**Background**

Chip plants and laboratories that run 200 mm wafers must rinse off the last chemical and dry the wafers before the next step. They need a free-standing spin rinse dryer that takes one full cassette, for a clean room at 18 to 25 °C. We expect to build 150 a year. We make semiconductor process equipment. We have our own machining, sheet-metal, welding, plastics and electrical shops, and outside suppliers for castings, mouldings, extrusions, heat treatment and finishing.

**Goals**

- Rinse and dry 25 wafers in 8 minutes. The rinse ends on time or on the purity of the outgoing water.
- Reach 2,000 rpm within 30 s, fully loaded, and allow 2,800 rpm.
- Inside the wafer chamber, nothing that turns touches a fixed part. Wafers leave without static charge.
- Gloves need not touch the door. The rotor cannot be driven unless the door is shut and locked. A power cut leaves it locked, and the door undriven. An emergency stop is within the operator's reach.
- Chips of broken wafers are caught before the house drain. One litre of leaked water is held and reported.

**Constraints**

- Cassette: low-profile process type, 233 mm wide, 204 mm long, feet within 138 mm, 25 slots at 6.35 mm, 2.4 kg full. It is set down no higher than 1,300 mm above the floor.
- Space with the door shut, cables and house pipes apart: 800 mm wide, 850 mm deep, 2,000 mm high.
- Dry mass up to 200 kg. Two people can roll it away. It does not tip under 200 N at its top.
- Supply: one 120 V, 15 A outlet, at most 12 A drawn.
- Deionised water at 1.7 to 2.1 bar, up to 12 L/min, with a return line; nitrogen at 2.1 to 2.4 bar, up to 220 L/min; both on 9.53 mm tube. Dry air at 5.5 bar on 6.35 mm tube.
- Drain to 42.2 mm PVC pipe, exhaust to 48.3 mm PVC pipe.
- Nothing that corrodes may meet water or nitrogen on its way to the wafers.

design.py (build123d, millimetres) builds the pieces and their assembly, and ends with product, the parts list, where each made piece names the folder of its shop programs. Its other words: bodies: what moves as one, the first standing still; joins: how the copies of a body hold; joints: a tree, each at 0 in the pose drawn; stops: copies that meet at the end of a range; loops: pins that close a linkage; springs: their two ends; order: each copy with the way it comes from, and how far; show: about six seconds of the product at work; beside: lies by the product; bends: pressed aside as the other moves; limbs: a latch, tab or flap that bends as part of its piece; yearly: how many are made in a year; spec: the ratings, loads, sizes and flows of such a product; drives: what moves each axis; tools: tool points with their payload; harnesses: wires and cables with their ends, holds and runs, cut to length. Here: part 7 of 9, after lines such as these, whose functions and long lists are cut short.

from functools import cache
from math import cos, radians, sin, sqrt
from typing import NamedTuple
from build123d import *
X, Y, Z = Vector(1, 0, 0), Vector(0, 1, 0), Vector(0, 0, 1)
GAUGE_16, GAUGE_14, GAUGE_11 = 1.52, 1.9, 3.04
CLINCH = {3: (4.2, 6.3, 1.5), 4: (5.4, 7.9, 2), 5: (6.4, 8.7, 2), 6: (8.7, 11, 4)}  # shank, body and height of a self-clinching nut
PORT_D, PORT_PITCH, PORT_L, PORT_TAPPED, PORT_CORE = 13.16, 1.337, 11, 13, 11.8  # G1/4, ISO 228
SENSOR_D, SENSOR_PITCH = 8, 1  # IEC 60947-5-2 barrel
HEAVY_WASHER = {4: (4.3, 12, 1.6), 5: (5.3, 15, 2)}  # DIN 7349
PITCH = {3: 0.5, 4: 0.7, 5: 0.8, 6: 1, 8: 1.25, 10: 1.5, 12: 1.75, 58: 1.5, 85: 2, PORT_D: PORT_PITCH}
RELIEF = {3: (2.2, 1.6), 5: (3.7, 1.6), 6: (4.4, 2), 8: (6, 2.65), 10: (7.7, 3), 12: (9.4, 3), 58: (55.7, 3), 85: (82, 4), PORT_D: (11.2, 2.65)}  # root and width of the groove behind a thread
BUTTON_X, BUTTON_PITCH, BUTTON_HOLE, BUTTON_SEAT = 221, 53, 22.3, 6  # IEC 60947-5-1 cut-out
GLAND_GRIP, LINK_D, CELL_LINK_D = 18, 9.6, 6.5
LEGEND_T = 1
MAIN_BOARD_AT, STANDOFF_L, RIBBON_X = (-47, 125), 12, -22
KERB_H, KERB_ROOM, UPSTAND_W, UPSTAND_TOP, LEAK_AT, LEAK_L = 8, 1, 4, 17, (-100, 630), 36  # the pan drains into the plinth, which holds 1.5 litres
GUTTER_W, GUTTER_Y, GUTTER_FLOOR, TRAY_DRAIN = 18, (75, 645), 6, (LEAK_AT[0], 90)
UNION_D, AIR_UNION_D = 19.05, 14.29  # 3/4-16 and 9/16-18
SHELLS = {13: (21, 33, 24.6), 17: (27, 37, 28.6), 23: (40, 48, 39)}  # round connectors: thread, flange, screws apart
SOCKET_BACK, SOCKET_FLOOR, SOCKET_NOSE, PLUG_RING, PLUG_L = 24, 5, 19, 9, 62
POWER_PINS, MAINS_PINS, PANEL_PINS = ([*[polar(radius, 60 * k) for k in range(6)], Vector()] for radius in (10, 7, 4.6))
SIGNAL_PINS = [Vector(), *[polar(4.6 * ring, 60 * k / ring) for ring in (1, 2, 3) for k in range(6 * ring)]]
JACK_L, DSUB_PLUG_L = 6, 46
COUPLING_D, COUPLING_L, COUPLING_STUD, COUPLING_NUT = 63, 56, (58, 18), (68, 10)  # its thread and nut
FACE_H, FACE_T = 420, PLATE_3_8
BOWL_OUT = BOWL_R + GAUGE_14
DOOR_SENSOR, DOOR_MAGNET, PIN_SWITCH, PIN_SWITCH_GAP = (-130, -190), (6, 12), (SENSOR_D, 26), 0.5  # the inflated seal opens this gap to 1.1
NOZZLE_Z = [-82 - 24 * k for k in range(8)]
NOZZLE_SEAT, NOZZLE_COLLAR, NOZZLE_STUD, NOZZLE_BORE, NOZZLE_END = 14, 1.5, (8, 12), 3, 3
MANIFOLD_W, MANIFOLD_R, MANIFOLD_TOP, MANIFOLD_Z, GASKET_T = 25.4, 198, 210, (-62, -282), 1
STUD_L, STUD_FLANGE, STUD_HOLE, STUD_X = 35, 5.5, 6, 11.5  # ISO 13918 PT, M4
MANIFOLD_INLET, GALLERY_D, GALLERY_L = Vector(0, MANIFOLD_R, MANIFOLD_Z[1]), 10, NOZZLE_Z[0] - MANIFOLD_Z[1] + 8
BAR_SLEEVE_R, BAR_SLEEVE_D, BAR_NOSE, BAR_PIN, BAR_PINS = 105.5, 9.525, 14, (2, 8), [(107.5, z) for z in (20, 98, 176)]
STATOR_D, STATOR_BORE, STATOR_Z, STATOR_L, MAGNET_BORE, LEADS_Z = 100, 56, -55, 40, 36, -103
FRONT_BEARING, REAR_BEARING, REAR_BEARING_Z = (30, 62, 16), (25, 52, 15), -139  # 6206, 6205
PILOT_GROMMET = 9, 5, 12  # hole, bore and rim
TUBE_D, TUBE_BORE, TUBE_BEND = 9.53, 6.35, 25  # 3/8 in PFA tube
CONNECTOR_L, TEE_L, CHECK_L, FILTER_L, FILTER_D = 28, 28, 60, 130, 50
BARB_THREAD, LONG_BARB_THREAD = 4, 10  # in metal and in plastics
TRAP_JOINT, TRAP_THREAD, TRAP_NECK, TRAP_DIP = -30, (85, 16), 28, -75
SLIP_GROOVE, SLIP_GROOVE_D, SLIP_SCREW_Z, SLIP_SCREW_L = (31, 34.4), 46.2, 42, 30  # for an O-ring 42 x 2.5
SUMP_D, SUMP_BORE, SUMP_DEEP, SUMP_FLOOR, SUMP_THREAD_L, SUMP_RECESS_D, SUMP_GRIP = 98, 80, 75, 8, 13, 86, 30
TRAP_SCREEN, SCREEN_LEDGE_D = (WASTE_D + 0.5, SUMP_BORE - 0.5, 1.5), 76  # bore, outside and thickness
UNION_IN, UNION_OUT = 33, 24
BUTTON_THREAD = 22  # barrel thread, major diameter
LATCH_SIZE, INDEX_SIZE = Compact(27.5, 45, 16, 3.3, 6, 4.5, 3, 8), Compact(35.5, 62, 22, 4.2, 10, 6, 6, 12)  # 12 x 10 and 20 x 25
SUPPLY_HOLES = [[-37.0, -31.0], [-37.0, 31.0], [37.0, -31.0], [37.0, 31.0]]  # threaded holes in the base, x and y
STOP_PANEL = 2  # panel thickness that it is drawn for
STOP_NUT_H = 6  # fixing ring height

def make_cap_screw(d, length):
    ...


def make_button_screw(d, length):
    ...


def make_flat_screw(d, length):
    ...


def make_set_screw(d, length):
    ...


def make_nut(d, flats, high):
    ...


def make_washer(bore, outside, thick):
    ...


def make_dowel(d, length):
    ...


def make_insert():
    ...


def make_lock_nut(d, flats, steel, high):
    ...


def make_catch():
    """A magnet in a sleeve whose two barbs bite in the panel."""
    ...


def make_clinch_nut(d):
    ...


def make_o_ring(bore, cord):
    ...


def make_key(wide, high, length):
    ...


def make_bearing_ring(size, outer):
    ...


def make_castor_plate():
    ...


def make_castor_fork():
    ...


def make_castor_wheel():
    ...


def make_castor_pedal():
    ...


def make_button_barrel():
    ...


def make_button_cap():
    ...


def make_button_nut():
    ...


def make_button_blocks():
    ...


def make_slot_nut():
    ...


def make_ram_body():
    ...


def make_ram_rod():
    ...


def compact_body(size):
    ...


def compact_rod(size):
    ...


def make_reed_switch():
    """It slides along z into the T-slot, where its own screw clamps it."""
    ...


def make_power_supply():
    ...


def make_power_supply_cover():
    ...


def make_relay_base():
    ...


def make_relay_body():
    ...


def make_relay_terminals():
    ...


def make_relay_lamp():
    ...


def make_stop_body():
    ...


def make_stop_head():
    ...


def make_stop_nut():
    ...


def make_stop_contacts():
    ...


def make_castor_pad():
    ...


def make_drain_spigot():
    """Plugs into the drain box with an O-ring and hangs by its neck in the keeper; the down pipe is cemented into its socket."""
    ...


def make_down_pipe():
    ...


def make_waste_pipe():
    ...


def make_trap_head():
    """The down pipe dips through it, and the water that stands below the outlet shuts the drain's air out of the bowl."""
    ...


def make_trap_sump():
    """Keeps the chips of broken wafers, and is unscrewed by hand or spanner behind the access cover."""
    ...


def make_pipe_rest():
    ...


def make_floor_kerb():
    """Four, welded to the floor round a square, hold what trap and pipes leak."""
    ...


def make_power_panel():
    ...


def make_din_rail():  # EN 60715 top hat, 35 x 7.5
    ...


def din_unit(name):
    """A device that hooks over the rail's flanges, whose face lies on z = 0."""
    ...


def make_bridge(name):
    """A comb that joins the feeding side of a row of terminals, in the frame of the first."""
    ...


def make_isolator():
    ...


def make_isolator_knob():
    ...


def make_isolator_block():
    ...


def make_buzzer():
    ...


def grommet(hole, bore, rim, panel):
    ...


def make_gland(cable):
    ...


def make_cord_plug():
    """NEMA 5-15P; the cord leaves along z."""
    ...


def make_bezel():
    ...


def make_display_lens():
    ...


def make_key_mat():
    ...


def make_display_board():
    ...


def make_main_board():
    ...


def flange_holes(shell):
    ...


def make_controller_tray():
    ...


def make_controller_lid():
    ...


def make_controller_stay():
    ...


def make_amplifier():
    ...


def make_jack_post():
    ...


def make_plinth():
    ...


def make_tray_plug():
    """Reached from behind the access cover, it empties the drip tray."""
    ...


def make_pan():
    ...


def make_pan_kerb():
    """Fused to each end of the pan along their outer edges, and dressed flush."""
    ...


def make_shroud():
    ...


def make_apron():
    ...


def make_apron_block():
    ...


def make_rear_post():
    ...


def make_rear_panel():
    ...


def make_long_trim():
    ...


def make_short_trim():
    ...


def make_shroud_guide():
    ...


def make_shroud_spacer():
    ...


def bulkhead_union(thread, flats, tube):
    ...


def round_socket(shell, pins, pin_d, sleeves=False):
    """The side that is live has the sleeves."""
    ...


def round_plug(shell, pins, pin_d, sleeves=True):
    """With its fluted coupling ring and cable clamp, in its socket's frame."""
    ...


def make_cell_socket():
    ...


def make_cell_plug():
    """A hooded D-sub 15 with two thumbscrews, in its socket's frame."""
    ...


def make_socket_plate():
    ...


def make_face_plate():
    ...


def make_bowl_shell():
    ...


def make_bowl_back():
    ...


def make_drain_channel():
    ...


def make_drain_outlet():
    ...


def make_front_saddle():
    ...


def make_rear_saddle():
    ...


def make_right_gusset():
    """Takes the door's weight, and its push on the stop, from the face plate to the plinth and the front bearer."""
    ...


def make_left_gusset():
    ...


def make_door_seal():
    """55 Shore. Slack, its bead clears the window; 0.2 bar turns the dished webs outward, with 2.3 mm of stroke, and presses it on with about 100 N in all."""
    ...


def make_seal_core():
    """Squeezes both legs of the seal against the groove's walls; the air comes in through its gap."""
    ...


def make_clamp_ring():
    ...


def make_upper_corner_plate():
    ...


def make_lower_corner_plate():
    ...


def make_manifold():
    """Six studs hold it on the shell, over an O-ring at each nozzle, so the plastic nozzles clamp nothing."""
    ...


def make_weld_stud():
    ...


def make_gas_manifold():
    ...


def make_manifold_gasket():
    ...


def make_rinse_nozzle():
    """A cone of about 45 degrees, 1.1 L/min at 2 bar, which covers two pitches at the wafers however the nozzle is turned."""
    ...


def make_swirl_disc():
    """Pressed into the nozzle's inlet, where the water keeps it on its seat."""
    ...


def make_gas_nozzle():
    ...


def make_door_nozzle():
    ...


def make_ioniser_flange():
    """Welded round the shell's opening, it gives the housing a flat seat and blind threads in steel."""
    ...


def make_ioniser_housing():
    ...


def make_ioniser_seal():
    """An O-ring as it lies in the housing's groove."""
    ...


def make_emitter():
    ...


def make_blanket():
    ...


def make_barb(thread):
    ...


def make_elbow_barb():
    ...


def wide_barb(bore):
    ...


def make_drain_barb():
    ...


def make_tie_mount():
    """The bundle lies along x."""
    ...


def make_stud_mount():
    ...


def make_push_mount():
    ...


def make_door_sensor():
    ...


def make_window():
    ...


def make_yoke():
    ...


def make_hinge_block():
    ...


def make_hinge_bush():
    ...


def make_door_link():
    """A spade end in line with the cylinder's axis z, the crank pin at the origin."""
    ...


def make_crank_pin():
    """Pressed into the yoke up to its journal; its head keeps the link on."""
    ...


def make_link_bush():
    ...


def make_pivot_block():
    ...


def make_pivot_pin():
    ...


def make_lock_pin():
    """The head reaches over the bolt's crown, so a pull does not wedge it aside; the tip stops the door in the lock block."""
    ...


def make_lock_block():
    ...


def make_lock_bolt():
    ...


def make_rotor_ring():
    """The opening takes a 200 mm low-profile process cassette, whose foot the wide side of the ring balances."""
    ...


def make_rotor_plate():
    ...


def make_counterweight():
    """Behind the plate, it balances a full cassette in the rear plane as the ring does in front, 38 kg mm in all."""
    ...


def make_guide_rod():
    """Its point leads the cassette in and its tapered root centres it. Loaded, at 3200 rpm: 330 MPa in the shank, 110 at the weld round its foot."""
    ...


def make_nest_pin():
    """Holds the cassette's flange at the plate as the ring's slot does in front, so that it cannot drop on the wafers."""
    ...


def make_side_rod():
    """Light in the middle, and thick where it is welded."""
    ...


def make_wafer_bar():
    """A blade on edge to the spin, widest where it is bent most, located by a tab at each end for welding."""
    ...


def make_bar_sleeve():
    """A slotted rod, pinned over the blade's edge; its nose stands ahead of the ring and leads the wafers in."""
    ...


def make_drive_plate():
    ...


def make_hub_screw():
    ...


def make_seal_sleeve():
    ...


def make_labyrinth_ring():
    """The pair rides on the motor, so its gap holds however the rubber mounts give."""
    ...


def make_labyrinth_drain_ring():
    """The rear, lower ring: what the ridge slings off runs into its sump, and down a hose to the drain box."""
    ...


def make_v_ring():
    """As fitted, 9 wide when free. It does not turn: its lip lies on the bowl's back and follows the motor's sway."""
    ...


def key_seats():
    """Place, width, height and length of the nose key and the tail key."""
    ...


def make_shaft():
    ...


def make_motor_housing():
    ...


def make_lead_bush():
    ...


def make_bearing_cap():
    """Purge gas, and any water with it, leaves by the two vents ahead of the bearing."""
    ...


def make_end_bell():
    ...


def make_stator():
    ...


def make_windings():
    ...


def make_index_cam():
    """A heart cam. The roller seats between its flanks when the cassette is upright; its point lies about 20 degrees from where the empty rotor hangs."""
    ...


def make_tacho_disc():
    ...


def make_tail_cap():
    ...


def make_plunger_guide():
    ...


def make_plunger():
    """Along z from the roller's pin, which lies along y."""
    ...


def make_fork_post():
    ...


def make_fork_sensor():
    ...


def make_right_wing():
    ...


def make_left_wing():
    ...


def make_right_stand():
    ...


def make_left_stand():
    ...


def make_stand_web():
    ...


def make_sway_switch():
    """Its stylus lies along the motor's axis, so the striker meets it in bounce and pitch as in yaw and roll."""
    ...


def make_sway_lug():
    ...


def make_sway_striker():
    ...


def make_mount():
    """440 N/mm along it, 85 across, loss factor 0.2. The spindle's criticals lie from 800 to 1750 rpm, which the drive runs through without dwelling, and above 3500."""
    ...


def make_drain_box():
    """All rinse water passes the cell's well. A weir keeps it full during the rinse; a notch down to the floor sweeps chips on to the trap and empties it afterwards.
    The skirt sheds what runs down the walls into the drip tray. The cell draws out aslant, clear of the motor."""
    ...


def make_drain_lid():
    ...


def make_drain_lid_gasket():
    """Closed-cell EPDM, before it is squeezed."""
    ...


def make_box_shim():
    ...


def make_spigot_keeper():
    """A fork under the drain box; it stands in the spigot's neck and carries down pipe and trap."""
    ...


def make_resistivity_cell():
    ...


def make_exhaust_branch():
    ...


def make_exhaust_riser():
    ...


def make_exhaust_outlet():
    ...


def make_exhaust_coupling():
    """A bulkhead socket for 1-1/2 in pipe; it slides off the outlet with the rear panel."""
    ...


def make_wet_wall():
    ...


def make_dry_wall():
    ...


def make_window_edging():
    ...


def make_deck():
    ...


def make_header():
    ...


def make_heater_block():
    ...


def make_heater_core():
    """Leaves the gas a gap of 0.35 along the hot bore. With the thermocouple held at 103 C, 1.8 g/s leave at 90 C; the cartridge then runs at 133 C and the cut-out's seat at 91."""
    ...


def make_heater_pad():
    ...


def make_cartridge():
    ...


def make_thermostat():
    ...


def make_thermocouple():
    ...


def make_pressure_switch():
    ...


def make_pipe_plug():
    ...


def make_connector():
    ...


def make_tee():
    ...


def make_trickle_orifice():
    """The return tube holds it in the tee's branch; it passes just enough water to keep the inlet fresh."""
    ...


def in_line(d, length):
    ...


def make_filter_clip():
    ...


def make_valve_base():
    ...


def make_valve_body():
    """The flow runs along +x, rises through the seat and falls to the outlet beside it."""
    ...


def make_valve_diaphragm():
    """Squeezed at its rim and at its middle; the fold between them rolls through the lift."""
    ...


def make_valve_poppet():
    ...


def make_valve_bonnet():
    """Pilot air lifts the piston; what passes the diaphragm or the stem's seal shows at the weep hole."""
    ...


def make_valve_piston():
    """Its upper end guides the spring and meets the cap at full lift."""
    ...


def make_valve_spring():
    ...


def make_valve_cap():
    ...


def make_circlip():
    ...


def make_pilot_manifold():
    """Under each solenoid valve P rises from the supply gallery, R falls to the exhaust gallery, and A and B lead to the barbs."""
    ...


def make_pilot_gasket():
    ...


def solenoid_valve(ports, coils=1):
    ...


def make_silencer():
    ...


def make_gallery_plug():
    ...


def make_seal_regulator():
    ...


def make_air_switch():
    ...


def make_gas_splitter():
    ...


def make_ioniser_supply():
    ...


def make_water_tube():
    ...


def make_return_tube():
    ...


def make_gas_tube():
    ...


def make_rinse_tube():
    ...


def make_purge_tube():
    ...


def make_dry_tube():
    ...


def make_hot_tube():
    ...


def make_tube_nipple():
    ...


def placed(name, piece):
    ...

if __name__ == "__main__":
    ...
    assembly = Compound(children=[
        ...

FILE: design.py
        *placed("Frame magnet", make_catch()),  # Frame magnet
        *placed("Cover magnet", make_catch()),  # Cover magnet
        *placed("Castor pad", make_castor_pad()),  # Castor pad
        *placed("Slot nut", make_slot_nut()),  # Slot nut
        *placed("Pad screw", make_button_screw(8, 20)),  # Pad screw
        *placed("Post screw", make_flat_screw(8, 30)),  # Post screw
        *placed("Castor plate", make_castor_plate()),  # Castor plate
        *placed("Castor fork", make_castor_fork()),  # Castor fork
        *placed("Castor wheel", make_castor_wheel()),  # Castor wheel
        *placed("Castor pedal", make_castor_pedal()),  # Castor pedal
        *placed("Castor screw", make_button_screw(8, 10)),  # Castor screw
        *placed("Drain spigot", make_drain_spigot()),  # Drain spigot
        *placed("Down pipe", make_down_pipe()),  # Down pipe
        *placed("Waste pipe", make_waste_pipe()),  # Waste pipe
        *placed("Down pipe seal", make_o_ring(39, 2)),  # Down pipe seal
        *placed("Trap head", make_trap_head()),  # Trap head
        *placed("Slip seal", make_o_ring(42, 2.5)),  # Slip seal
        *placed("Down pipe screw", make_set_screw(6, SLIP_SCREW_L)),  # Down pipe screw
        *placed("Trap seal", make_o_ring(75, 2.5)),  # Trap seal
        *placed("Trap sump", make_trap_sump()),  # Trap sump
        *placed("Trap screen", make_washer(*TRAP_SCREEN)),  # Trap screen
        *placed("Pipe rest", make_pipe_rest()),  # Pipe rest
        *placed("Floor kerb", make_floor_kerb()),  # Floor kerb
        *placed("Button barrel", make_button_barrel()),  # Button barrel
        *placed("Start button", make_button_cap()),  # Start button
        *placed("Door button", make_button_cap()),  # Door button
        *placed("Button nut", make_button_nut()),  # Button nut
        *placed("Button contacts", make_button_blocks()),  # Button contacts
        *placed("Power panel", make_power_panel()),  # Power panel
        *placed("Insert", make_insert()),  # Insert
        *placed("Power panel screw", make_button_screw(4, 10)),  # Power panel screw
        *placed("DIN rail", make_din_rail()),  # DIN rail
        *placed("DIN rail screw", make_button_screw(4, 6)),  # DIN rail screw
        *placed("Breaker", din_unit("Breaker")),  # Breaker
        *placed("Contactor", din_unit("Contactor")),  # Contactor
        *placed("Terminal", din_unit("Terminal")),  # Terminal
        *placed("Fuse terminal", din_unit("Fuse terminal")),  # Fuse terminal
        *placed("Live bridge", make_bridge("Fuse terminal")),  # Live bridge
        *placed("Neutral bridge", make_bridge("Terminal")),  # Neutral bridge
        *placed("End stop", din_unit("End stop")),  # End stop
        *placed("Isolator", make_isolator()),  # Isolator
        *placed("Isolator knob", make_isolator_knob()),  # Isolator knob
        *placed("Isolator block", make_isolator_block()),  # Isolator block
        *placed("Stop legend", make_washer(BUTTON_HOLE, 60, LEGEND_T)),  # Stop legend
        *placed("Stop body", make_stop_body()),  # Stop body
        *placed("Stop head", make_stop_head()),  # Stop head
        *placed("Stop nut", make_stop_nut()),  # Stop nut
        *placed("Stop contacts", make_stop_contacts()),  # Stop contacts
        *placed("Buzzer", make_buzzer()),  # Buzzer
        *placed("Buzzer nut", make_nut(BUTTON_THREAD, 27, 6)),  # Buzzer nut
        *placed("Gland", make_gland(LINK_D)),  # Gland
        *placed("Narrow gland", make_gland(CELL_LINK_D)),  # Narrow gland
        *placed("Gland nut", make_nut(20, 26, 6)),  # Gland nut
        *placed("Cord plug", make_cord_plug()),  # Cord plug
        *placed("Bezel", make_bezel()),  # Bezel
        *placed("Display lens", make_display_lens()),  # Display lens
        *placed("Key mat", make_key_mat()),  # Key mat
        *placed("Display board", make_display_board()),  # Display board
        *placed("Display board screw", make_button_screw(3, 8)),  # Display board screw
        *placed("Controller tray", make_controller_tray()),  # Controller tray
        *placed("Controller lid", make_controller_lid()),  # Controller lid
        *placed("Bezel screw", make_button_screw(3, 8)),  # Bezel screw
        *placed("Lid screw", make_button_screw(3, 6)),  # Lid screw
        *placed("Standoff", make_washer(3, CLINCH[3][0], STANDOFF_L)),  # Standoff
        *placed("Clinch nut", make_clinch_nut(3)),  # Clinch nut
        *placed("Earth nut", make_clinch_nut(4)),  # Earth nut
        *placed("Main board", make_main_board()),  # Main board
        *placed("Main board screw", make_button_screw(3, 6)),  # Main board screw
        *placed("Power supply", make_power_supply()),  # Power supply
        *placed("Power supply cover", make_power_supply_cover()),  # Power supply cover
        *placed("Power supply washer", make_washer(3.2, 9, 0.8)),  # Power supply washer
        *placed("Power supply screw", make_button_screw(3, 4)),  # Power supply screw
        *placed("Motor amplifier", make_amplifier()),  # Motor amplifier
        *placed("Amplifier screw", make_button_screw(3, 8)),  # Amplifier screw
        *placed("Heater relay base", make_relay_base()),  # Heater relay base
        *placed("Heater relay body", make_relay_body()),  # Heater relay body
        *placed("Heater relay terminals", make_relay_terminals()),  # Heater relay terminals
        *placed("Heater relay lamp", make_relay_lamp()),  # Heater relay lamp
        *placed("Relay screw", make_button_screw(3, 8)),  # Relay screw
        *placed("Controller stay", make_controller_stay()),  # Controller stay
        *placed("Stay foot screw", make_button_screw(4, 8)),  # Stay foot screw
        *placed("Stay screw", make_button_screw(3, 6)),  # Stay screw
        *placed("Mains inlet", round_socket(17, MAINS_PINS, 2.4)),  # Mains inlet
        *placed("Power outlet", round_socket(23, POWER_PINS, 2.4, sleeves=True)),  # Power outlet
        *placed("Signal outlet", round_socket(23, SIGNAL_PINS, 1.6, sleeves=True)),  # Signal outlet
        *placed("Panel socket", round_socket(13, PANEL_PINS, 1.6, sleeves=True)),  # Panel socket
        *placed("Outlet screw", make_button_screw(3, 6)),  # Outlet screw
        *placed("Plinth", make_plinth()),  # Plinth
        *placed("Tray plug", make_tray_plug()),  # Tray plug
        *placed("Pan", make_pan()),  # Pan
        *placed("Pan kerb", make_pan_kerb()),  # Pan kerb
        *placed("Leak switch", make_dowel(8, LEAK_L)),  # Leak switch
        *placed("Switch nut", make_nut(8, 13, 4)),  # Switch nut
        *placed("Shroud", make_shroud()),  # Shroud
        *placed("Apron", make_apron()),  # Apron
        *placed("Plinth screw", make_flat_screw(5, 25)),  # Plinth screw
        *placed("Module washer", make_washer(6.4, 11, 1.6)),  # Module washer
        *placed("Module bolt", make_cap_screw(6, 60)),  # Module bolt
        *placed("Gusset bolt", make_cap_screw(6, 60)),  # Gusset bolt
        *placed("Pan screw", make_button_screw(6, 12)),  # Pan screw
        *placed("Apron block", make_apron_block()),  # Apron block
        *placed("Apron screw", make_flat_screw(6, 25)),  # Apron screw
        *placed("Rear post", make_rear_post()),  # Rear post
        *placed("Rear panel", make_rear_panel()),  # Rear panel
        *placed("Rear panel screw", make_flat_screw(5, 16)),  # Rear panel screw
        *placed("Long trim", make_long_trim()),  # Long trim
        *placed("Short trim", make_short_trim()),  # Short trim
        *placed("Trim screw", make_button_screw(4, 8)),  # Trim screw
        *placed("Shroud screw", make_flat_screw(4, 10)),  # Shroud screw
        *placed("Shroud guide", make_shroud_guide()),  # Shroud guide
        *placed("Shroud spacer", make_shroud_spacer()),  # Shroud spacer
        *placed("Face screw", make_flat_screw(6, 25)),  # Face screw
        *placed("Union", bulkhead_union(UNION_D, 24, TUBE_D)),  # Union
        *placed("Union nut", make_nut(UNION_D, 25.4, 6)),  # Union nut
        *placed("Air union", bulkhead_union(AIR_UNION_D, 18, 6.35)),  # Air union
        *placed("Air union nut", make_nut(AIR_UNION_D, 19, 6)),  # Air union nut
        *placed("Power socket", round_socket(23, POWER_PINS, 2.4)),  # Power socket
        *placed("Signal socket", round_socket(23, SIGNAL_PINS, 1.6)),  # Signal socket
        *placed("Socket screw", make_button_screw(3, 8)),  # Socket screw
        *placed("Socket plate", make_socket_plate()),  # Socket plate
        *placed("Cell socket", make_cell_socket()),  # Cell socket
        *placed("Cell socket screw", make_jack_post()),  # Cell socket screw
        *placed("Socket plate screw", make_button_screw(4, 8)),  # Socket plate screw
        *placed("Face plate", make_face_plate()),  # Face plate
        *placed("Bowl shell", make_bowl_shell()),  # Bowl shell
        *placed("Bowl back", make_bowl_back()),  # Bowl back
        *placed("Drain channel", make_drain_channel()),  # Drain channel
        *placed("Drain outlet", make_drain_outlet()),  # Drain outlet
        *placed("Front saddle", make_front_saddle()),  # Front saddle
        *placed("Rear saddle", make_rear_saddle()),  # Rear saddle
        *placed("Right gusset", make_right_gusset()),  # Right gusset
        *placed("Left gusset", make_left_gusset()),  # Left gusset
        *placed("Door seal", make_door_seal()),  # Door seal
        *placed("Seal core", make_seal_core()),  # Seal core
        *placed("Clamp ring", make_clamp_ring()),  # Clamp ring
        *placed("Clamp ring screw", make_flat_screw(4, 12)),  # Clamp ring screw
        *placed("Upper corner plate", make_upper_corner_plate()),  # Upper corner plate
        *placed("Lower corner plate", make_lower_corner_plate()),  # Lower corner plate
        *placed("Manifold", make_manifold()),  # Manifold
        *placed("Gas manifold", make_gas_manifold()),  # Gas manifold
        *placed("Manifold gasket", make_manifold_gasket()),  # Manifold gasket
        *placed("Nozzle seal", make_o_ring(9, 2)),  # Nozzle seal
        *placed("Manifold stud", make_weld_stud()),  # Manifold stud
        *placed("Manifold washer", make_washer(*HEAVY_WASHER[4])),  # Manifold washer
        *placed("Manifold nut", make_lock_nut(4, 7, 3.2, 5)),  # Manifold nut
        *placed("Rinse nozzle", make_rinse_nozzle()),  # Rinse nozzle
        *placed("Swirl disc", make_swirl_disc()),  # Swirl disc
        *placed("Gas nozzle", make_gas_nozzle()),  # Gas nozzle
        *placed("Door nozzle", make_door_nozzle()),  # Door nozzle
        *placed("Door nozzle seal", make_o_ring(17, 2)),  # Door nozzle seal
        *placed("Door nozzle nut", make_nut(12, 18, 6)),  # Door nozzle nut
        *placed("Ioniser housing", make_ioniser_housing()),  # Ioniser housing
        *placed("Ioniser flange", make_ioniser_flange()),  # Ioniser flange
        *placed("Ioniser seal", make_ioniser_seal()),  # Ioniser seal
        *placed("Ioniser washer", make_washer(4.3, 9, 0.8)),  # Ioniser washer
        *placed("Ioniser screw", make_cap_screw(4, 25)),  # Ioniser screw
        *placed("Emitter", make_emitter()),  # Emitter
        *placed("Bowl heater", make_blanket()),  # Bowl heater
        *placed("Door sensor", make_door_sensor()),  # Door sensor
        *placed("Door sensor nut", make_nut(8, 13, 4)),  # Door sensor nut
        *placed("Window", make_window()),  # Window
        *placed("Yoke", make_yoke()),  # Yoke
        *placed("Window pin", make_set_screw(5, 30)),  # Window pin
        *placed("Door magnet", make_set_screw(*DOOR_MAGNET)),  # Door magnet
        *placed("Hinge block", make_hinge_block()),  # Hinge block
        *placed("Hinge bush", make_hinge_bush()),  # Hinge bush
        *placed("Hinge pin", make_dowel(6, 30)),  # Hinge pin
        *placed("Hinge dowel", make_dowel(4, 14)),  # Hinge dowel
        *placed("Hinge screw", make_cap_screw(5, 25)),  # Hinge screw
        *placed("Door cylinder", make_ram_body()),  # Door cylinder
        *placed("Door cylinder rod", make_ram_rod()),  # Door cylinder rod
        *placed("Door link", make_door_link()),  # Door link
        *placed("Link bush", make_link_bush()),  # Link bush
        *placed("Link nut", make_nut(10, 16, 5)),  # Link nut
        *placed("Crank pin", make_crank_pin()),  # Crank pin
        *placed("Pivot block", make_pivot_block()),  # Pivot block
        *placed("Pivot pin", make_pivot_pin()),  # Pivot pin
        *placed("Lock pin", make_lock_pin()),  # Lock pin
        *placed("Lock block", make_lock_block()),  # Lock block
        *placed("Lock bolt", make_lock_bolt()),  # Lock bolt
        *placed("Pin switch", make_dowel(*PIN_SWITCH)),  # Pin switch
        *placed("Pin switch nut", make_nut(8, 13, 4)),  # Pin switch nut
        *placed("Lock screw", make_cap_screw(4, 35)),  # Lock screw
        *placed("Lock cylinder", compact_body(LATCH_SIZE)),  # Lock cylinder
        *placed("Lock cylinder rod", compact_rod(LATCH_SIZE)),  # Lock cylinder rod
        *placed("Lock cylinder screw", make_cap_screw(3, 50)),  # Lock cylinder screw
        *placed("Rotor plate", make_rotor_plate()),  # Rotor plate
        *placed("Rotor ring", make_rotor_ring()),  # Rotor ring
        *placed("Guide rod", make_guide_rod()),  # Guide rod
        *placed("Side rod", make_side_rod()),  # Side rod
        *placed("Nest pin", make_nest_pin()),  # Nest pin
        *placed("Wafer bar", make_wafer_bar()),  # Wafer bar
        *placed("Bar sleeve", make_bar_sleeve()),  # Bar sleeve
        *placed("Sleeve pin", make_dowel(*BAR_PIN)),  # Sleeve pin
        *placed("Rotor bolt", make_flat_screw(6, 16)),  # Rotor bolt
        *placed("Counterweight", make_counterweight()),  # Counterweight
        *placed("Trim weight", make_washer(6.4, 18, 1.6)),  # Trim weight
        *placed("Trim weight screw", make_cap_screw(6, 12)),  # Trim weight screw
        *placed("Drive plate", make_drive_plate()),  # Drive plate
        *placed("Hub screw", make_hub_screw()),  # Hub screw
        *placed("Seal sleeve", make_seal_sleeve()),  # Seal sleeve
        *placed("Sleeve seal", make_o_ring(25, 2)),  # Sleeve seal
        *placed("Labyrinth ring", make_labyrinth_ring()),  # Labyrinth ring
        *placed("Labyrinth drain ring", make_labyrinth_drain_ring()),  # Labyrinth drain ring
        *placed("Labyrinth screw", make_button_screw(5, 35)),  # Labyrinth screw
        *placed("Labyrinth seal", make_v_ring()),  # Labyrinth seal
        *placed("Shaft", make_shaft()),  # Shaft
        *placed("Nose key", make_key(*key_seats()[0][1:])),  # Nose key
        *placed("Tail key", make_key(*key_seats()[1][1:])),  # Tail key
        *placed("Motor housing", make_motor_housing()),  # Motor housing
        *placed("Bearing cap", make_bearing_cap()),  # Bearing cap
        *placed("End bell", make_end_bell()),  # End bell
        *placed("Bearing cap screw", make_flat_screw(5, 20)),  # Bearing cap screw
        *placed("End bell screw", make_cap_screw(6, 30)),  # End bell screw
        *placed("Front bearing inner ring", make_bearing_ring(FRONT_BEARING, False)),  # Front bearing inner ring
        *placed("Front bearing outer ring", make_bearing_ring(FRONT_BEARING, True)),  # Front bearing outer ring
        *placed("Rear bearing inner ring", make_bearing_ring(REAR_BEARING, False)),  # Rear bearing inner ring
        *placed("Rear bearing outer ring", make_bearing_ring(REAR_BEARING, True)),  # Rear bearing outer ring
        *placed("Preload spring", make_washer(43, 51, 1)),  # Preload spring
        *placed("Motor stator", make_stator()),  # Motor stator
        *placed("Motor windings", make_windings()),  # Motor windings
        *placed("Motor magnets", make_washer(MAGNET_BORE, STATOR_BORE - 1.2, STATOR_L)),  # Motor magnets
        *placed("Lead bush", make_lead_bush()),  # Lead bush
        *placed("Index cam", make_index_cam()),  # Index cam
        *placed("Tacho disc", make_tacho_disc()),  # Tacho disc
        *placed("Tail cap", make_tail_cap()),  # Tail cap
        *placed("Tail lock washer", make_washer(8.7, 13.5, 2)),  # Tail lock washer
        *placed("Tail screw", make_cap_screw(8, 20)),  # Tail screw
        *placed("Plunger guide", make_plunger_guide()),  # Plunger guide
        *placed("Plunger", make_plunger()),  # Plunger
        *placed("Roller", make_washer(5, 16, 5)),  # Roller
        *placed("Roller pin", make_dowel(5, 14)),  # Roller pin
        *placed("Guide screw", make_cap_screw(5, 45)),  # Guide screw
        *placed("Guide pin", make_set_screw(4, 12)),  # Guide pin
        *placed("Positioner cylinder", compact_body(INDEX_SIZE)),  # Positioner cylinder
        *placed("Positioner rod", compact_rod(INDEX_SIZE)),  # Positioner rod
        *placed("Reed switch", make_reed_switch()),  # Reed switch
        *placed("Positioner screw", make_cap_screw(4, 70)),  # Positioner screw
        *placed("Fork post", make_fork_post()),  # Fork post
        *placed("Speed sensor", make_fork_sensor()),  # Speed sensor
        *placed("Speed sensor screw", make_cap_screw(3, 35)),  # Speed sensor screw
        *placed("Right wing", make_right_wing()),  # Right wing
        *placed("Left wing", make_left_wing()),  # Left wing
        *placed("Wing screw", make_cap_screw(6, 16)),  # Wing screw
        *placed("Rubber mount", make_mount()),  # Rubber mount
        *placed("Mount screw", make_cap_screw(8, 14)),  # Mount screw
        *placed("Mount nut", make_lock_nut(8, 13, 6.8, 9.2)),  # Mount nut
        *placed("Sway switch", make_sway_switch()),  # Sway switch
        *placed("Sway lug", make_sway_lug()),  # Sway lug
        *placed("Sway striker", make_sway_striker()),  # Sway striker
        *placed("Striker screw", make_cap_screw(4, 8)),  # Striker screw
        *placed("Right stand", make_right_stand()),  # Right stand
        *placed("Left stand", make_left_stand()),  # Left stand
        *placed("Stand web", make_stand_web()),  # Stand web
        *placed("Stand screw", make_button_screw(8, 20)),  # Stand screw
        *placed("Stand nut", make_lock_nut(8, 13, 6.8, 9.2)),  # Stand nut
        *placed("Drain box", make_drain_box()),  # Drain box
        *placed("Drain lid", make_drain_lid()),  # Drain lid
        *placed("Drain lid gasket", make_drain_lid_gasket()),  # Drain lid gasket
        *placed("Drain lid screw", make_cap_screw(4, 25)),  # Drain lid screw
        *placed("Drain box shim", make_box_shim()),  # Drain box shim
        *placed("Drain box washer", make_washer(*HEAVY_WASHER[5])),  # Drain box washer
        *placed("Drain box screw", make_cap_screw(5, 20)),  # Drain box screw
        *placed("Spigot keeper", make_spigot_keeper()),  # Spigot keeper
        *placed("Keeper screw", make_cap_screw(5, 16)),  # Keeper screw
        *placed("Drain seal", make_o_ring(44, 2.5)),  # Drain seal
        *placed("Resistivity cell", make_resistivity_cell()),  # Resistivity cell
        *placed("Exhaust branch", make_exhaust_branch()),  # Exhaust branch
        *placed("Exhaust riser", make_exhaust_riser()),  # Exhaust riser
        *placed("Exhaust outlet", make_exhaust_outlet()),  # Exhaust outlet
        *placed("Exhaust coupling", make_exhaust_coupling()),  # Exhaust coupling
        *placed("Exhaust seal", make_o_ring(48, 2.5)),  # Exhaust seal
        *placed("Exhaust nut", make_nut(COUPLING_STUD[0], *COUPLING_NUT)),  # Exhaust nut
        *placed("Wet wall", make_wet_wall()),  # Wet wall
        *placed("Dry wall", make_dry_wall()),  # Dry wall
        *placed("Deck", make_deck()),  # Deck
        *placed("Wall screw", make_button_screw(5, 8)),  # Wall screw
        *placed("Deck screw", make_button_screw(4, 6)),  # Deck screw
        *placed("Valve base", make_valve_base()),  # Valve base
        *placed("Valve body", make_valve_body()),  # Valve body
        *placed("Valve diaphragm", make_valve_diaphragm()),  # Valve diaphragm
        *placed("Valve poppet", make_valve_poppet()),  # Valve poppet
        *placed("Valve bonnet", make_valve_bonnet()),  # Valve bonnet
        *placed("Valve piston", make_valve_piston()),  # Valve piston
        *placed("Stem seal", make_o_ring(9, 1.5)),  # Stem seal
        *placed("Piston seal", make_o_ring(28, 2)),  # Piston seal
        *placed("Valve spring", make_valve_spring()),  # Valve spring
        *placed("Valve cap", make_valve_cap()),  # Valve cap
        *placed("Valve circlip", make_circlip()),  # Valve circlip
        *placed("Valve screw", make_cap_screw(4, 50)),  # Valve screw
        *placed("Valve foot screw", make_button_screw(4, 6)),  # Valve foot screw
        *placed("Header", make_header()),  # Header
        *placed("Header screw", make_cap_screw(4, 40)),  # Header screw
        *placed("Pressure switch", make_pressure_switch()),  # Pressure switch
        *placed("Heater block", make_heater_block()),  # Heater block
        *placed("Heater core", make_heater_core()),  # Heater core
        *placed("Heater pad", make_heater_pad()),  # Heater pad
        *placed("Heater screw", make_cap_screw(4, 45)),  # Heater screw
        *placed("Heater nut", make_nut(4, 7, 3.2)),  # Heater nut
        *placed("Cartridge heater", make_cartridge()),  # Cartridge heater
        *placed("Cartridge screw", make_set_screw(4, 10)),  # Cartridge screw
        *placed("Thermostat", make_thermostat()),  # Thermostat
        *placed("Thermocouple", make_thermocouple()),  # Thermocouple
        *placed("Pipe plug", make_pipe_plug()),  # Pipe plug
        *placed("Connector", make_connector()),  # Connector
        *placed("Valve connector", make_connector()),  # Valve connector
        *placed("Tee", make_tee()),  # Tee
        *placed("Trickle orifice", make_trickle_orifice()),  # Trickle orifice
        *placed("Check valve", in_line(24, CHECK_L)),  # Check valve
        *placed("Gas filter", in_line(FILTER_D, FILTER_L)),  # Gas filter
        *placed("Filter clip", make_filter_clip()),  # Filter clip
        *placed("Filter clip screw", make_button_screw(4, 12)),  # Filter clip screw
        *placed("Pilot manifold", make_pilot_manifold()),  # Pilot manifold
        *placed("Pilot gasket", make_pilot_gasket()),  # Pilot gasket
        *placed("Door solenoid", solenoid_valve("ABRP", coils=2)),  # Door solenoid
        *placed("Cylinder solenoid", solenoid_valve("ABRP")),  # Cylinder solenoid
        *placed("Pilot solenoid", solenoid_valve("ARP")),  # Pilot solenoid
        *placed("Solenoid screw", make_button_screw(3, 25)),  # Solenoid screw
        *placed("Silencer", make_silencer()),  # Silencer
        *placed("Gallery plug", make_gallery_plug()),  # Gallery plug
        *placed("Seal regulator", make_seal_regulator()),  # Seal regulator
        *placed("Bank screw", make_cap_screw(4, 30)),  # Bank screw
        *placed("Ioniser supply", make_ioniser_supply()),  # Ioniser supply
        *placed("Ioniser supply screw", make_button_screw(4, 8)),  # Ioniser supply screw
        *placed("Water tube", make_water_tube()),  # Water tube
        *placed("Return tube", make_return_tube()),  # Return tube
        *placed("Gas tube", make_gas_tube()),  # Gas tube
        *placed("Rinse tube", make_rinse_tube()),  # Rinse tube
        *placed("Purge tube", make_purge_tube()),  # Purge tube

        *placed("Dry tube", make_dry_tube()),  # Dry tube
        *placed("Hot tube", make_hot_tube()),  # Hot tube
        *placed("Tube nipple", make_tube_nipple()),  # Tube nipple
        *placed("Gas splitter", make_gas_splitter()),  # Gas splitter
        *placed("Splitter nut", make_nut(PORT_D, 19, 5)),  # Splitter nut
        *placed("Barb", make_barb(BARB_THREAD)),  # Barb
        *placed("Long barb", make_barb(LONG_BARB_THREAD)),  # Long barb
        *placed("Elbow barb", make_elbow_barb()),  # Elbow barb
        *placed("Throttle barb", wide_barb(2.5)),  # Throttle barb
        *placed("Inlet barb", wide_barb(4.3)),  # Inlet barb
        *placed("Drain barb", make_drain_barb()),  # Drain barb
        *placed("Air switch", make_air_switch()),  # Air switch
        *placed("Tie mount", make_tie_mount()),  # Tie mount
        *placed("Stud mount", make_stud_mount()),  # Stud mount
        *placed("Push mount", make_push_mount()),  # Push mount
        *placed("Earth lock washer", make_washer(4.3, 8, 0.8)),  # Earth lock washer
        *placed("Earth screw", make_button_screw(4, 8)),  # Earth screw
        *placed("Panel earth washer", make_washer(4.3, 9, 0.8)),  # Panel earth washer
        *placed("Panel earth screw", make_button_screw(4, 6)),  # Panel earth screw
        *placed("Sheet nut M3", make_clinch_nut(3)),  # Sheet nut M3
        *placed("Sheet nut M4", make_clinch_nut(4)),  # Sheet nut M4
        *placed("Sheet nut M5", make_clinch_nut(5)),  # Sheet nut M5
        *placed("Sheet nut M6", make_clinch_nut(6)),  # Sheet nut M6
        *placed("Wall grommet", grommet(25, 19, 30, GAUGE_14)),  # Wall grommet
        *placed("Wall edging", make_window_edging()),  # Wall edging
        *placed("Pilot grommet", grommet(*PILOT_GROMMET, GAUGE_14)),  # Pilot grommet
        *placed("Power plug", round_plug(23, POWER_PINS, 2.4)),  # Power plug
        *placed("Power pin plug", round_plug(23, POWER_PINS, 2.4, sleeves=False)),  # Power pin plug
        *placed("Signal plug", round_plug(23, SIGNAL_PINS, 1.6)),  # Signal plug
        *placed("Signal pin plug", round_plug(23, SIGNAL_PINS, 1.6, sleeves=False)),  # Signal pin plug
        *placed("Feed plug", round_plug(17, MAINS_PINS, 2.4)),  # Feed plug
        *placed("Panel plug", round_plug(13, PANEL_PINS, 1.6, sleeves=False)),  # Panel plug
        *placed("Cell plug", make_cell_plug()),  # Cell plug
    ])


# ================================================================ product
ANODISED = "aluminium 6063-T6", "aluminium"
ALUMINIUM = "aluminium 6061-T6", "aluminium"
SHEET_ALUMINIUM = "aluminium 5052-H32", "aluminium"
PAINTED = "aluminium 5052-H32", "#d9d2bc paint"
BLUE = "aluminium 5052-H32", "#2d6699 paint"
POLISHED = "stainless steel 316L", "polished stainless steel"
AGED = "stainless steel 17-4PH", "polished stainless steel"  # H1025
STAINLESS = "stainless steel 304", "stainless steel"
BLACK_STEEL = "steel C45", "black paint"
WHITE_PP = "PP", "#ecebe4 plastic"
BLACK_PVC = "PVC", "#1b2029 plastic"
GREY_PVC = "PVC", "#3a444e plastic"
PVDF = "PVDF", "white plastic"
PEEK = "PEEK", "#d8cdb4 plastic"
PFA = "PFA", "#dfe6ea plastic"
SILICONE = "silicone", "white rubber"
BOARD = "FR4", "green"


def made(name, stock, **more):
    return {"folder": name.lower().replace(" ", "_"), "material": stock[0], "finish": stock[1], **more}


def unit(what, material, finish, grams, *threads):
    return {"bought": what, "material": material, "finish": finish, "grams": grams, **({"threads": list(threads)} if threads else {})}


def male(d, start, end, pitch=None):
    return {"male": True, "d": d, "pitch": pitch or PITCH[d], "from": list(start), "to": list(end)}


def stud_thread(d, length, z=0, way=-1):
    return male(d, Z * (z + way * RELIEF[d][1]), Z * (z + way * length))


def female(d, start, end, pitch=None):
    return {**male(d, start, end, pitch), "male": False}


def rod_thread(size):
    return female(size.rod_thread, size.tip, size.tip - Z * size.rod_tapped)


def socket_unit(shell, what, grams):
    screws = [female(3, (x, y, 0), (x, y, -4)) for x, y in flange_holes(shell)]
    return unit(f"round plastic connector, shell {shell}, {what}", "PA6", "black plastic", grams, male(SHELLS[shell][0], Z * SOCKET_FLOOR, Z * SOCKET_NOSE, 1.5), *screws)


def plug_unit(shell, what, grams):
    return unit(f"round plastic plug with cable clamp, shell {shell}, {what}", "PA6", "black plastic", grams, female(SHELLS[shell][0], Z * PLUG_RING, Z * SOCKET_NOSE, 1.5))


MANIFOLD_THREADS = [*[female(8, (0, BOWL_OUT + GASKET_T, z), (0, MANIFOLD_R - 4, z)) for z in NOZZLE_Z], female(PORT_D, MANIFOLD_INLET, MANIFOLD_INLET + Z * PORT_TAPPED)]
TUBE_FITTING = unit("PFA tube fitting 3/8 in to G1/4, with its FKM O-ring", "PFA", "white plastic", 14, male(PORT_D, (0, 0, 0), (0, 0, -PORT_L)))
PIECES = {
    # cabinet
    "Post": made("Post", ANODISED),
    "Rail": made("Rail", ANODISED),
    "Drilled rail": made("Drilled rail", ANODISED),
    "Earthed rail": made("Earthed rail", ANODISED),
    "Bearer": made("Bearer", ANODISED),
    "Upright": made("Upright", ANODISED),
    "Frame screw": {"bought": "ISO7380 M8x25", "finish": "stainless steel"},
    "Post strip": made("Post strip", BLACK_PVC, flexible=True),
    "Rail strip": made("Rail strip", BLACK_PVC, flexible=True),
    "Upright strip": made("Upright strip", BLACK_PVC, flexible=True),
    "Control panel": made("Control panel", WHITE_PP),
    "Surround panel": made("Surround panel", WHITE_PP),
    "Door stop": made("Door stop", WHITE_PP),
    "Middle panel": made("Middle panel", WHITE_PP),
    "Small panel": made("Small panel", WHITE_PP),
    "Blank panel": made("Blank panel", WHITE_PP),
    "Stop panel": made("Stop panel", WHITE_PP),
    "Access panel": made("Access panel", WHITE_PP),
    "Lower side panel": made("Lower side panel", WHITE_PP),
    "Upper side panel": made("Upper side panel", WHITE_PP),
    "Side hatch": made("Side hatch", WHITE_PP),
    "Hatch screw": {"bought": "ISO7380 M4x12", "finish": "stainless steel"},
    "Lower rear panel": made("Lower rear panel", WHITE_PP),
    "Upper rear panel": made("Upper rear panel", WHITE_PP),
    "Level panel": made("Level panel", WHITE_PP),
    "Shelf": made("Shelf", WHITE_PP),
    "Cover frame": made("Cover frame", WHITE_PP),
    "Access cover": made("Access cover", WHITE_PP),
    "Finger cup": made("Finger cup", ("PP", "#c9a95c plastic")),
    "Frame magnet": unit("press-in neodymium magnet 6 x 3 in a barbed sleeve 12 x 6, 8 N, north pole out", "magnet NdFeB", "nickel", 3),
    "Cover magnet": unit("press-in neodymium magnet 6 x 3 in a barbed sleeve 12 x 6, 8 N, south pole out", "magnet NdFeB", "nickel", 3),
    "Castor pad": made("Castor pad", ALUMINIUM),
    "Slot nut": unit("T-slot nut for profile, slot 8, M8, drop-in with ball, steel", "mild steel", "zinc steel", 12.6, female(8, (0, 0, 1.2), (0, 0, -6.4), 1.25)),
    "Pad screw": {"bought": "ISO7380 M8x20", "finish": "stainless steel"},
    "Post screw": {"bought": "ISO10642 M8x30", "finish": "stainless steel"},
    "Castor plate": unit("swivel castor with brake, 75 x 25 PU, plate 77 x 67, 75 kg, short pedal that reaches 81.5 from the swivel axis", "zinc steel", "zinc steel", 153),
    "Castor fork": unit("swivel castor with brake, 75 x 25 PU, plate 77 x 67, 75 kg, short pedal that reaches 81.5 from the swivel axis", "zinc steel", "zinc steel", 232),
    "Castor wheel": unit("swivel castor with brake, 75 x 25 PU, plate 77 x 67, 75 kg, short pedal that reaches 81.5 from the swivel axis", "rubber", "grey", 87),
    "Castor pedal": unit("swivel castor with brake, 75 x 25 PU, plate 77 x 67, 75 kg, short pedal that reaches 81.5 from the swivel axis", "zinc steel", "black lacquer", 33),
    "Castor screw": {"bought": "ISO7380 M8x10", "finish": "stainless steel"},
    "Drain spigot": made("Drain spigot", GREY_PVC),
    "Down pipe": made("Down pipe", GREY_PVC),
    "Waste pipe": made("Waste pipe", GREY_PVC),
    "Down pipe seal": {"bought": "ORING 39x2"},
    "Trap head": made("Trap head", GREY_PVC, threads=[stud_thread(*TRAP_THREAD, TRAP_JOINT)]),
    "Slip seal": {"bought": "ORING 42x2.5", "finish": "black rubber"},
    "Down pipe screw": {"bought": "ISO4026 M6x30", "finish": "stainless steel"},
    "Trap seal": {"bought": "ORING 75x2.5"},
    "Trap sump": made("Trap sump", GREY_PVC, threads=[female(TRAP_THREAD[0], (0, 0, 0), Z * -SUMP_THREAD_L)]),
    "Trap screen": unit("strainer ring 79.5 x 42.7 x 1.5, woven mesh with 0.5 openings and 0.25 wire, in folded rims", "stainless steel 316", "stainless steel", 15),
    "Pipe rest": made("Pipe rest", WHITE_PP),
    "Floor kerb": made("Floor kerb", WHITE_PP),
    "Button barrel": unit("industrial push button 22 mm, momentary, flush, 1 NO", "pa66", "#c4c4c0 plastic", 12, male(22, (0, 0, -1), (0, 0, -14), 1.5)),
    "Start button": unit("industrial push button 22 mm, momentary, flush, 1 NO", "pc", "#2f8f86 plastic", 2.5),
    "Door button": unit("industrial push button 22 mm, momentary, flush, 1 NO", "pc", "#dcdcd8 plastic", 2.5),
    "Button nut": unit("industrial push button 22 mm, momentary, flush, 1 NO", "pa66", "grey plastic", 3, female(22, (0, 0, -2), (0, 0, -7), 1.5)),
    "Button contacts": unit("industrial push button 22 mm, momentary, flush, 1 NO", "pa66", "grey plastic", 19),
    # mains panel
    "Power panel": made("Power panel", PAINTED),
    "Insert": {"bought": "INSERT M4x6"},
    "Power panel screw": {"bought": "ISO7380 M4x10", "finish": "stainless steel"},
    "DIN rail": unit("top hat rail 35 x 7.5, 200 long", "zinc steel", "zinc steel", 70),
    "DIN rail screw": {"bought": "ISO7380 M4x6", "finish": "stainless steel"},
    "Breaker": unit("circuit breaker 2-pole C15 120 V, clip for rail", "PA6", "light grey plastic", 230),
    "Contactor": unit("contactor 3-pole 25 A, coil 120 V AC, clip for rail", "PA6", "dark grey plastic", 400),
    "Terminal": unit("rail terminal 2.5 mm2 24 A, clip for rail", "PA6", "blue plastic", 8),
    "Fuse terminal": unit("fuse terminal 4 mm2 with 5 x 20 fuse, clip for rail", "PA6", "black plastic", 18),
    "Live bridge": unit("plug-in bridge for rail terminals, 4 poles, 32 A", "copper", "red plastic", 3),
    "Neutral bridge": unit("plug-in bridge for rail terminals, 3 poles, 24 A", "copper", "blue plastic", 2),
    "End stop": unit("end bracket 9.5 wide, clip for rail", "PA6", "grey plastic", 7),
    "Isolator": unit("isolator switch 20 A, 2-pole, 22 mm hole, plate 48 x 48", "PA6", "yellow plastic", 25, male(22, (0, 0, 0), (0, 0, -14), 1.5)),
    "Isolator knob": unit("isolator switch 20 A, 2-pole, 22 mm hole, plate 48 x 48", "PA6", "red plastic", 12),
    "Isolator block": unit("isolator switch 20 A, 2-pole, 22 mm hole, plate 48 x 48", "PA6", "black plastic", 95, female(22, (0, 0, -GAUGE_11), (0, 0, -16), 1.5)),
    "Stop legend": unit("yellow backing disc 60 for a 22 mm hole", "PC", "yellow plastic", 3),
    "Stop body": unit("emergency stop button 22 mm, 40 mm head, twist release, 2 NC", "pa6", "black plastic", 14, male(22, (0, 0, -13), (0, 0, -0.5), 1.5)),
    "Stop head": unit("emergency stop button 22 mm, 40 mm head, twist release, 2 NC", "pa6", "red plastic", 14),
    "Stop nut": unit("emergency stop button 22 mm, 40 mm head, twist release, 2 NC", "pa6", "grey plastic", 4, female(22, (0, 0, -STOP_PANEL), (0, 0, -STOP_PANEL - STOP_NUT_H), 1.5)),
    "Stop contacts": unit("emergency stop button 22 mm, 40 mm head, twist release, 2 NC", "pa6", "grey plastic", 28),
    "Buzzer": unit("panel buzzer 22 mm, 24 V 20 mA, 80 dB", "PA6", "black plastic", 20, male(BUTTON_THREAD, (0, 0, 0), (0, 0, -16), 1.5)),
    "Buzzer nut": unit("panel buzzer 22 mm, 24 V 20 mA, 80 dB", "PA6", "black plastic", 2, female(BUTTON_THREAD, (0, 0, 0), (0, 0, 6), 1.5)),
    "Gland": unit("cable gland M20 with lock nut, 6 to 12 mm", "PA6", "black plastic", 9, male(20, (0, 0, 0), (0, 0, -10), 1.5)),
    "Narrow gland": unit("cable gland M20 with reducing seal, 5 to 9 mm", "PA6", "black plastic", 9, male(20, (0, 0, 0), (0, 0, -10), 1.5)),
    "Gland nut": unit("gland lock nut M20", "PA6", "black plastic", 2, female(20, (0, 0, 0), (0, 0, 6), 1.5)),
    "Cord plug": unit("NEMA mains plug 5-15P, moulded on cord SJT 14/3, 15 A", "PVC", "black plastic", 27),
    # controller
    "Bezel": made("Bezel", ("aluminium 6061-T6", "#27648f paint")),
    "Display lens": made("Display lens", ("acrylic", "#1e1a22 plastic")),
    "Key mat": made("Key mat", ("silicone", "#4f89b0 rubber")),
    "Display board": made("Display board", BOARD),
    "Display board screw": {"bought": "ISO7380 M3x8", "finish": "stainless steel"},
    "Controller tray": made("Controller tray", SHEET_ALUMINIUM),
    "Controller lid": made("Controller lid", SHEET_ALUMINIUM),
    "Bezel screw": {"bought": "ISO7380 M3x8", "finish": "stainless steel"},
    "Lid screw": {"bought": "ISO7380 M3x6", "finish": "stainless steel"},
    "Standoff": {"bought": "STANDOFF M3x12"},
    "Clinch nut": {"bought": "CLINCH M3"},
    "Earth nut": {"bought": "CLINCH M4"},
    "Main board": made("Main board", BOARD),
    "Main board screw": {"bought": "ISO7380 M3x6", "finish": "stainless steel"},
    "Power supply": unit("enclosed power supply 24 V 50 W, 2.2 A, 99 x 82 x 30", "aluminium", "aluminium", 230, *[female(3, (*at, 0), (*at, 2)) for at in SUPPLY_HOLES]),
    "Power supply cover": unit("enclosed power supply 24 V 50 W, 2.2 A, 99 x 82 x 30", "pc", "clear", 1.5),
    "Power supply washer": {"bought": "ISO7093 M3", "finish": "stainless steel"},
    "Power supply screw": {"bought": "ISO7380 M3x4", "finish": "stainless steel"},
    "Motor amplifier": unit("brushless servo drive 120 V AC, 5 A, 15 A peak, 500 W, with brake resistor", "aluminium", "black paint", 620),
    "Amplifier screw": {"bought": "ISO7380 M3x8", "finish": "stainless steel"},
    "Heater relay base": unit("solid state relay 10 A, 24 to 380 V AC, control 3 to 32 V DC", "aluminium", "aluminium", 20.5),
    "Heater relay body": unit("solid state relay 10 A, 24 to 380 V AC, control 3 to 32 V DC", "white plastic, potted", "white plastic", 75),
    "Heater relay terminals": unit("solid state relay 10 A, 24 to 380 V AC, control 3 to 32 V DC", "brass, nickel plated", "nickel", 7.6),
    "Heater relay lamp": unit("solid state relay 10 A, 24 to 380 V AC, control 3 to 32 V DC", "clear red plastic", "red plastic", 0.01),
    "Relay screw": {"bought": "ISO7380 M3x8", "finish": "stainless steel"},
    "Controller stay": made("Controller stay", STAINLESS),
    "Stay foot screw": {"bought": "ISO7380 M4x8", "finish": "stainless steel"},
    "Stay screw": {"bought": "ISO7380 M3x6", "finish": "stainless steel"},
    "Mains inlet": socket_unit(17, "7 pins, 250 V 15 A", 24),
    "Power outlet": socket_unit(23, "7 sleeves, 250 V 15 A", 48),
    "Signal outlet": socket_unit(23, "37 sleeves, 5 A", 52),
    "Panel socket": socket_unit(13, "7 sleeves, 5 A", 15),
    "Outlet screw": {"bought": "ISO7380 M3x6", "finish": "stainless steel"},
    # module housing
    "Plinth": made("Plinth", WHITE_PP),
    "Tray plug": unit("hexagon plug G1/4 with a sealing ring in its collar", "PP", "white plastic", 3, male(PORT_D, (0, 0, 0), Z * -GUTTER_FLOOR)),
    "Pan": made("Pan", STAINLESS),
    "Pan kerb": made("Pan kerb", STAINLESS),
    "Leak switch": unit("capacitive leak switch M8 x 1, two-wire 24 V, opens when wet", "PTFE", "white plastic", 10, male(SENSOR_D, Z * 4, Z * LEAK_L, SENSOR_PITCH)),
    "Switch nut": {"bought": "ISO4035 M8x1", "finish": "stainless steel"},
    "Shroud": made("Shroud", WHITE_PP),
    "Apron": made("Apron", WHITE_PP),
    "Plinth screw": {"bought": "ISO10642 M5x25", "finish": "stainless steel"},
    "Module washer": unit("small washer M6, 11 x 1.6, ISO 7092", "stainless steel 304", "stainless steel", 0.8),
    "Module bolt": {"bought": "ISO4762 M6x60", "finish": "stainless steel"},
    "Gusset bolt": {"bought": "ISO4762 M6x60", "finish": "stainless steel"},
    "Pan screw": {"bought": "ISO7380 M6x12", "finish": "stainless steel"},
    "Apron block": made("Apron block", ALUMINIUM),
    "Apron screw": {"bought": "ISO10642 M6x25", "finish": "stainless steel"},
    "Rear post": made("Rear post", ALUMINIUM),
    "Rear panel": made("Rear panel", PAINTED),
    "Rear panel screw": {"bought": "ISO10642 M5x16", "finish": "stainless steel"},
    "Long trim": made("Long trim", STAINLESS),
    "Short trim": made("Short trim", STAINLESS),
    "Trim screw": {"bought": "ISO7380 M4x8", "finish": "stainless steel"},
    "Shroud screw": {"bought": "ISO10642 M4x10", "finish": "stainless steel"},
    "Shroud guide": made("Shroud guide", ALUMINIUM),
    "Shroud spacer": made("Shroud spacer", ALUMINIUM),
    "Face screw": {"bought": "ISO10642 M6x25", "finish": "stainless steel"},
    "Union": unit("PFA bulkhead union for 3/8 in tube", "PFA", "#eef0f4 plastic", 32, male(UNION_D, (0, 0, 0), (0, 0, -UNION_IN), 1.588)),
    "Union nut": unit("bulkhead nut 3/4-16", "PVDF", "white plastic", 3, female(UNION_D, (0, 0, 0), (0, 0, 6), 1.588)),
    "Air union": unit("PFA bulkhead union for 1/4 in tube", "PFA", "#eef0f4 plastic", 19, male(AIR_UNION_D, (0, 0, 0), (0, 0, -UNION_IN), 1.411)),
    "Air union nut": unit("bulkhead nut 9/16-18", "PVDF", "white plastic", 2, female(AIR_UNION_D, (0, 0, 0), (0, 0, 6), 1.411)),
    "Power socket": socket_unit(23, "7 pins, 250 V 15 A", 40),
    "Signal socket": socket_unit(23, "37 pins, 5 A", 45),
    "Socket screw": {"bought": "ISO7380 M3x8", "finish": "stainless steel"},
    "Socket plate": made("Socket plate", STAINLESS),
    "Cell socket": unit("D-sub socket 15 pins", "zinc steel", "nickel", 9),
    "Cell socket screw": unit("hexagon jack post M3 x 6, male and female", "brass", "nickel", 1, male(3, (0, 0, 0), (0, 0, -5)), female(3, Z * JACK_L, Z)),
    "Socket plate screw": {"bought": "ISO7380 M4x8", "finish": "stainless steel"},
    # bowl
    "Face plate": made("Face plate", POLISHED, threads=[female(SENSOR_D, (*DOOR_SENSOR, 0), (*DOOR_SENSOR, -FACE_T), SENSOR_PITCH)]),
    "Bowl shell": made("Bowl shell", POLISHED),
    "Bowl back": made("Bowl back", POLISHED),
    "Drain channel": made("Drain channel", POLISHED),
    "Drain outlet": made("Drain outlet", POLISHED),
    "Front saddle": made("Front saddle", POLISHED),
    "Rear saddle": made("Rear saddle", POLISHED),
    "Right gusset": made("Right gusset", POLISHED),
    "Left gusset": made("Left gusset", POLISHED),
    "Door seal": made("Door seal", ("rubber FKM", "black rubber")),
    "Seal core": made("Seal core", STAINLESS),
    "Clamp ring": made("Clamp ring", POLISHED),
    "Clamp ring screw": {"bought": "ISO10642 M4x12", "finish": "stainless steel"},
    "Upper corner plate": made("Upper corner plate", BLUE),
    "Lower corner plate": made("Lower corner plate", BLUE),
    "Manifold": made("Manifold", PVDF, threads=MANIFOLD_THREADS),
    "Gas manifold": made("Gas manifold", POLISHED, threads=MANIFOLD_THREADS),
    "Manifold gasket": made("Manifold gasket", SILICONE),
    "Nozzle seal": {"bought": "ORING 9x2", "material": "rubber FKM", "finish": "black rubber"},
    "Manifold stud": unit("weld stud M4 x 35, ISO 13918 PT", "stainless steel 316", "stainless steel", 3, male(4, Z * 2, Z * STUD_L)),
    "Manifold washer": unit("heavy washer M4, 12 x 1.6, DIN 7349", "stainless steel 304", "stainless steel", 1.2),
    "Manifold nut": {"bought": "ISO10511 M4", "finish": "stainless steel"},
    "Rinse nozzle": made("Rinse nozzle", PVDF, threads=[stud_thread(*NOZZLE_STUD)]),
    "Swirl disc": made("Swirl disc", PVDF),
    "Gas nozzle": made("Gas nozzle", POLISHED, threads=[stud_thread(*NOZZLE_STUD)]),
    "Door nozzle": made("Door nozzle", POLISHED),
    "Door nozzle seal": {"bought": "ORING 17x2", "finish": "black rubber"},
    "Door nozzle nut": {"bought": "ISO4035 M12", "finish": "stainless steel"},
    "Ioniser housing": made("Ioniser housing", PVDF),
    "Ioniser flange": made("Ioniser flange", POLISHED),
    "Ioniser seal": unit("O-ring 98 x 2.5, FKM", "rubber FKM", "black rubber", 3),
    "Ioniser washer": {"bought": "ISO7089 M4", "finish": "stainless steel"},
    "Ioniser screw": {"bought": "ISO4762 M4x25", "finish": "stainless steel"},
    "Emitter": unit("ioniser emitter 5 kV, tungsten point in a PTFE body M8", "PTFE", "white plastic", 5, male(8, (0, 0, 0), (0, 0, -8))),
    "Bowl heater": unit("silicone heating blanket 120 V 290 W with thermostat and thermal fuse", "silicone", "#b5482c rubber", 130),
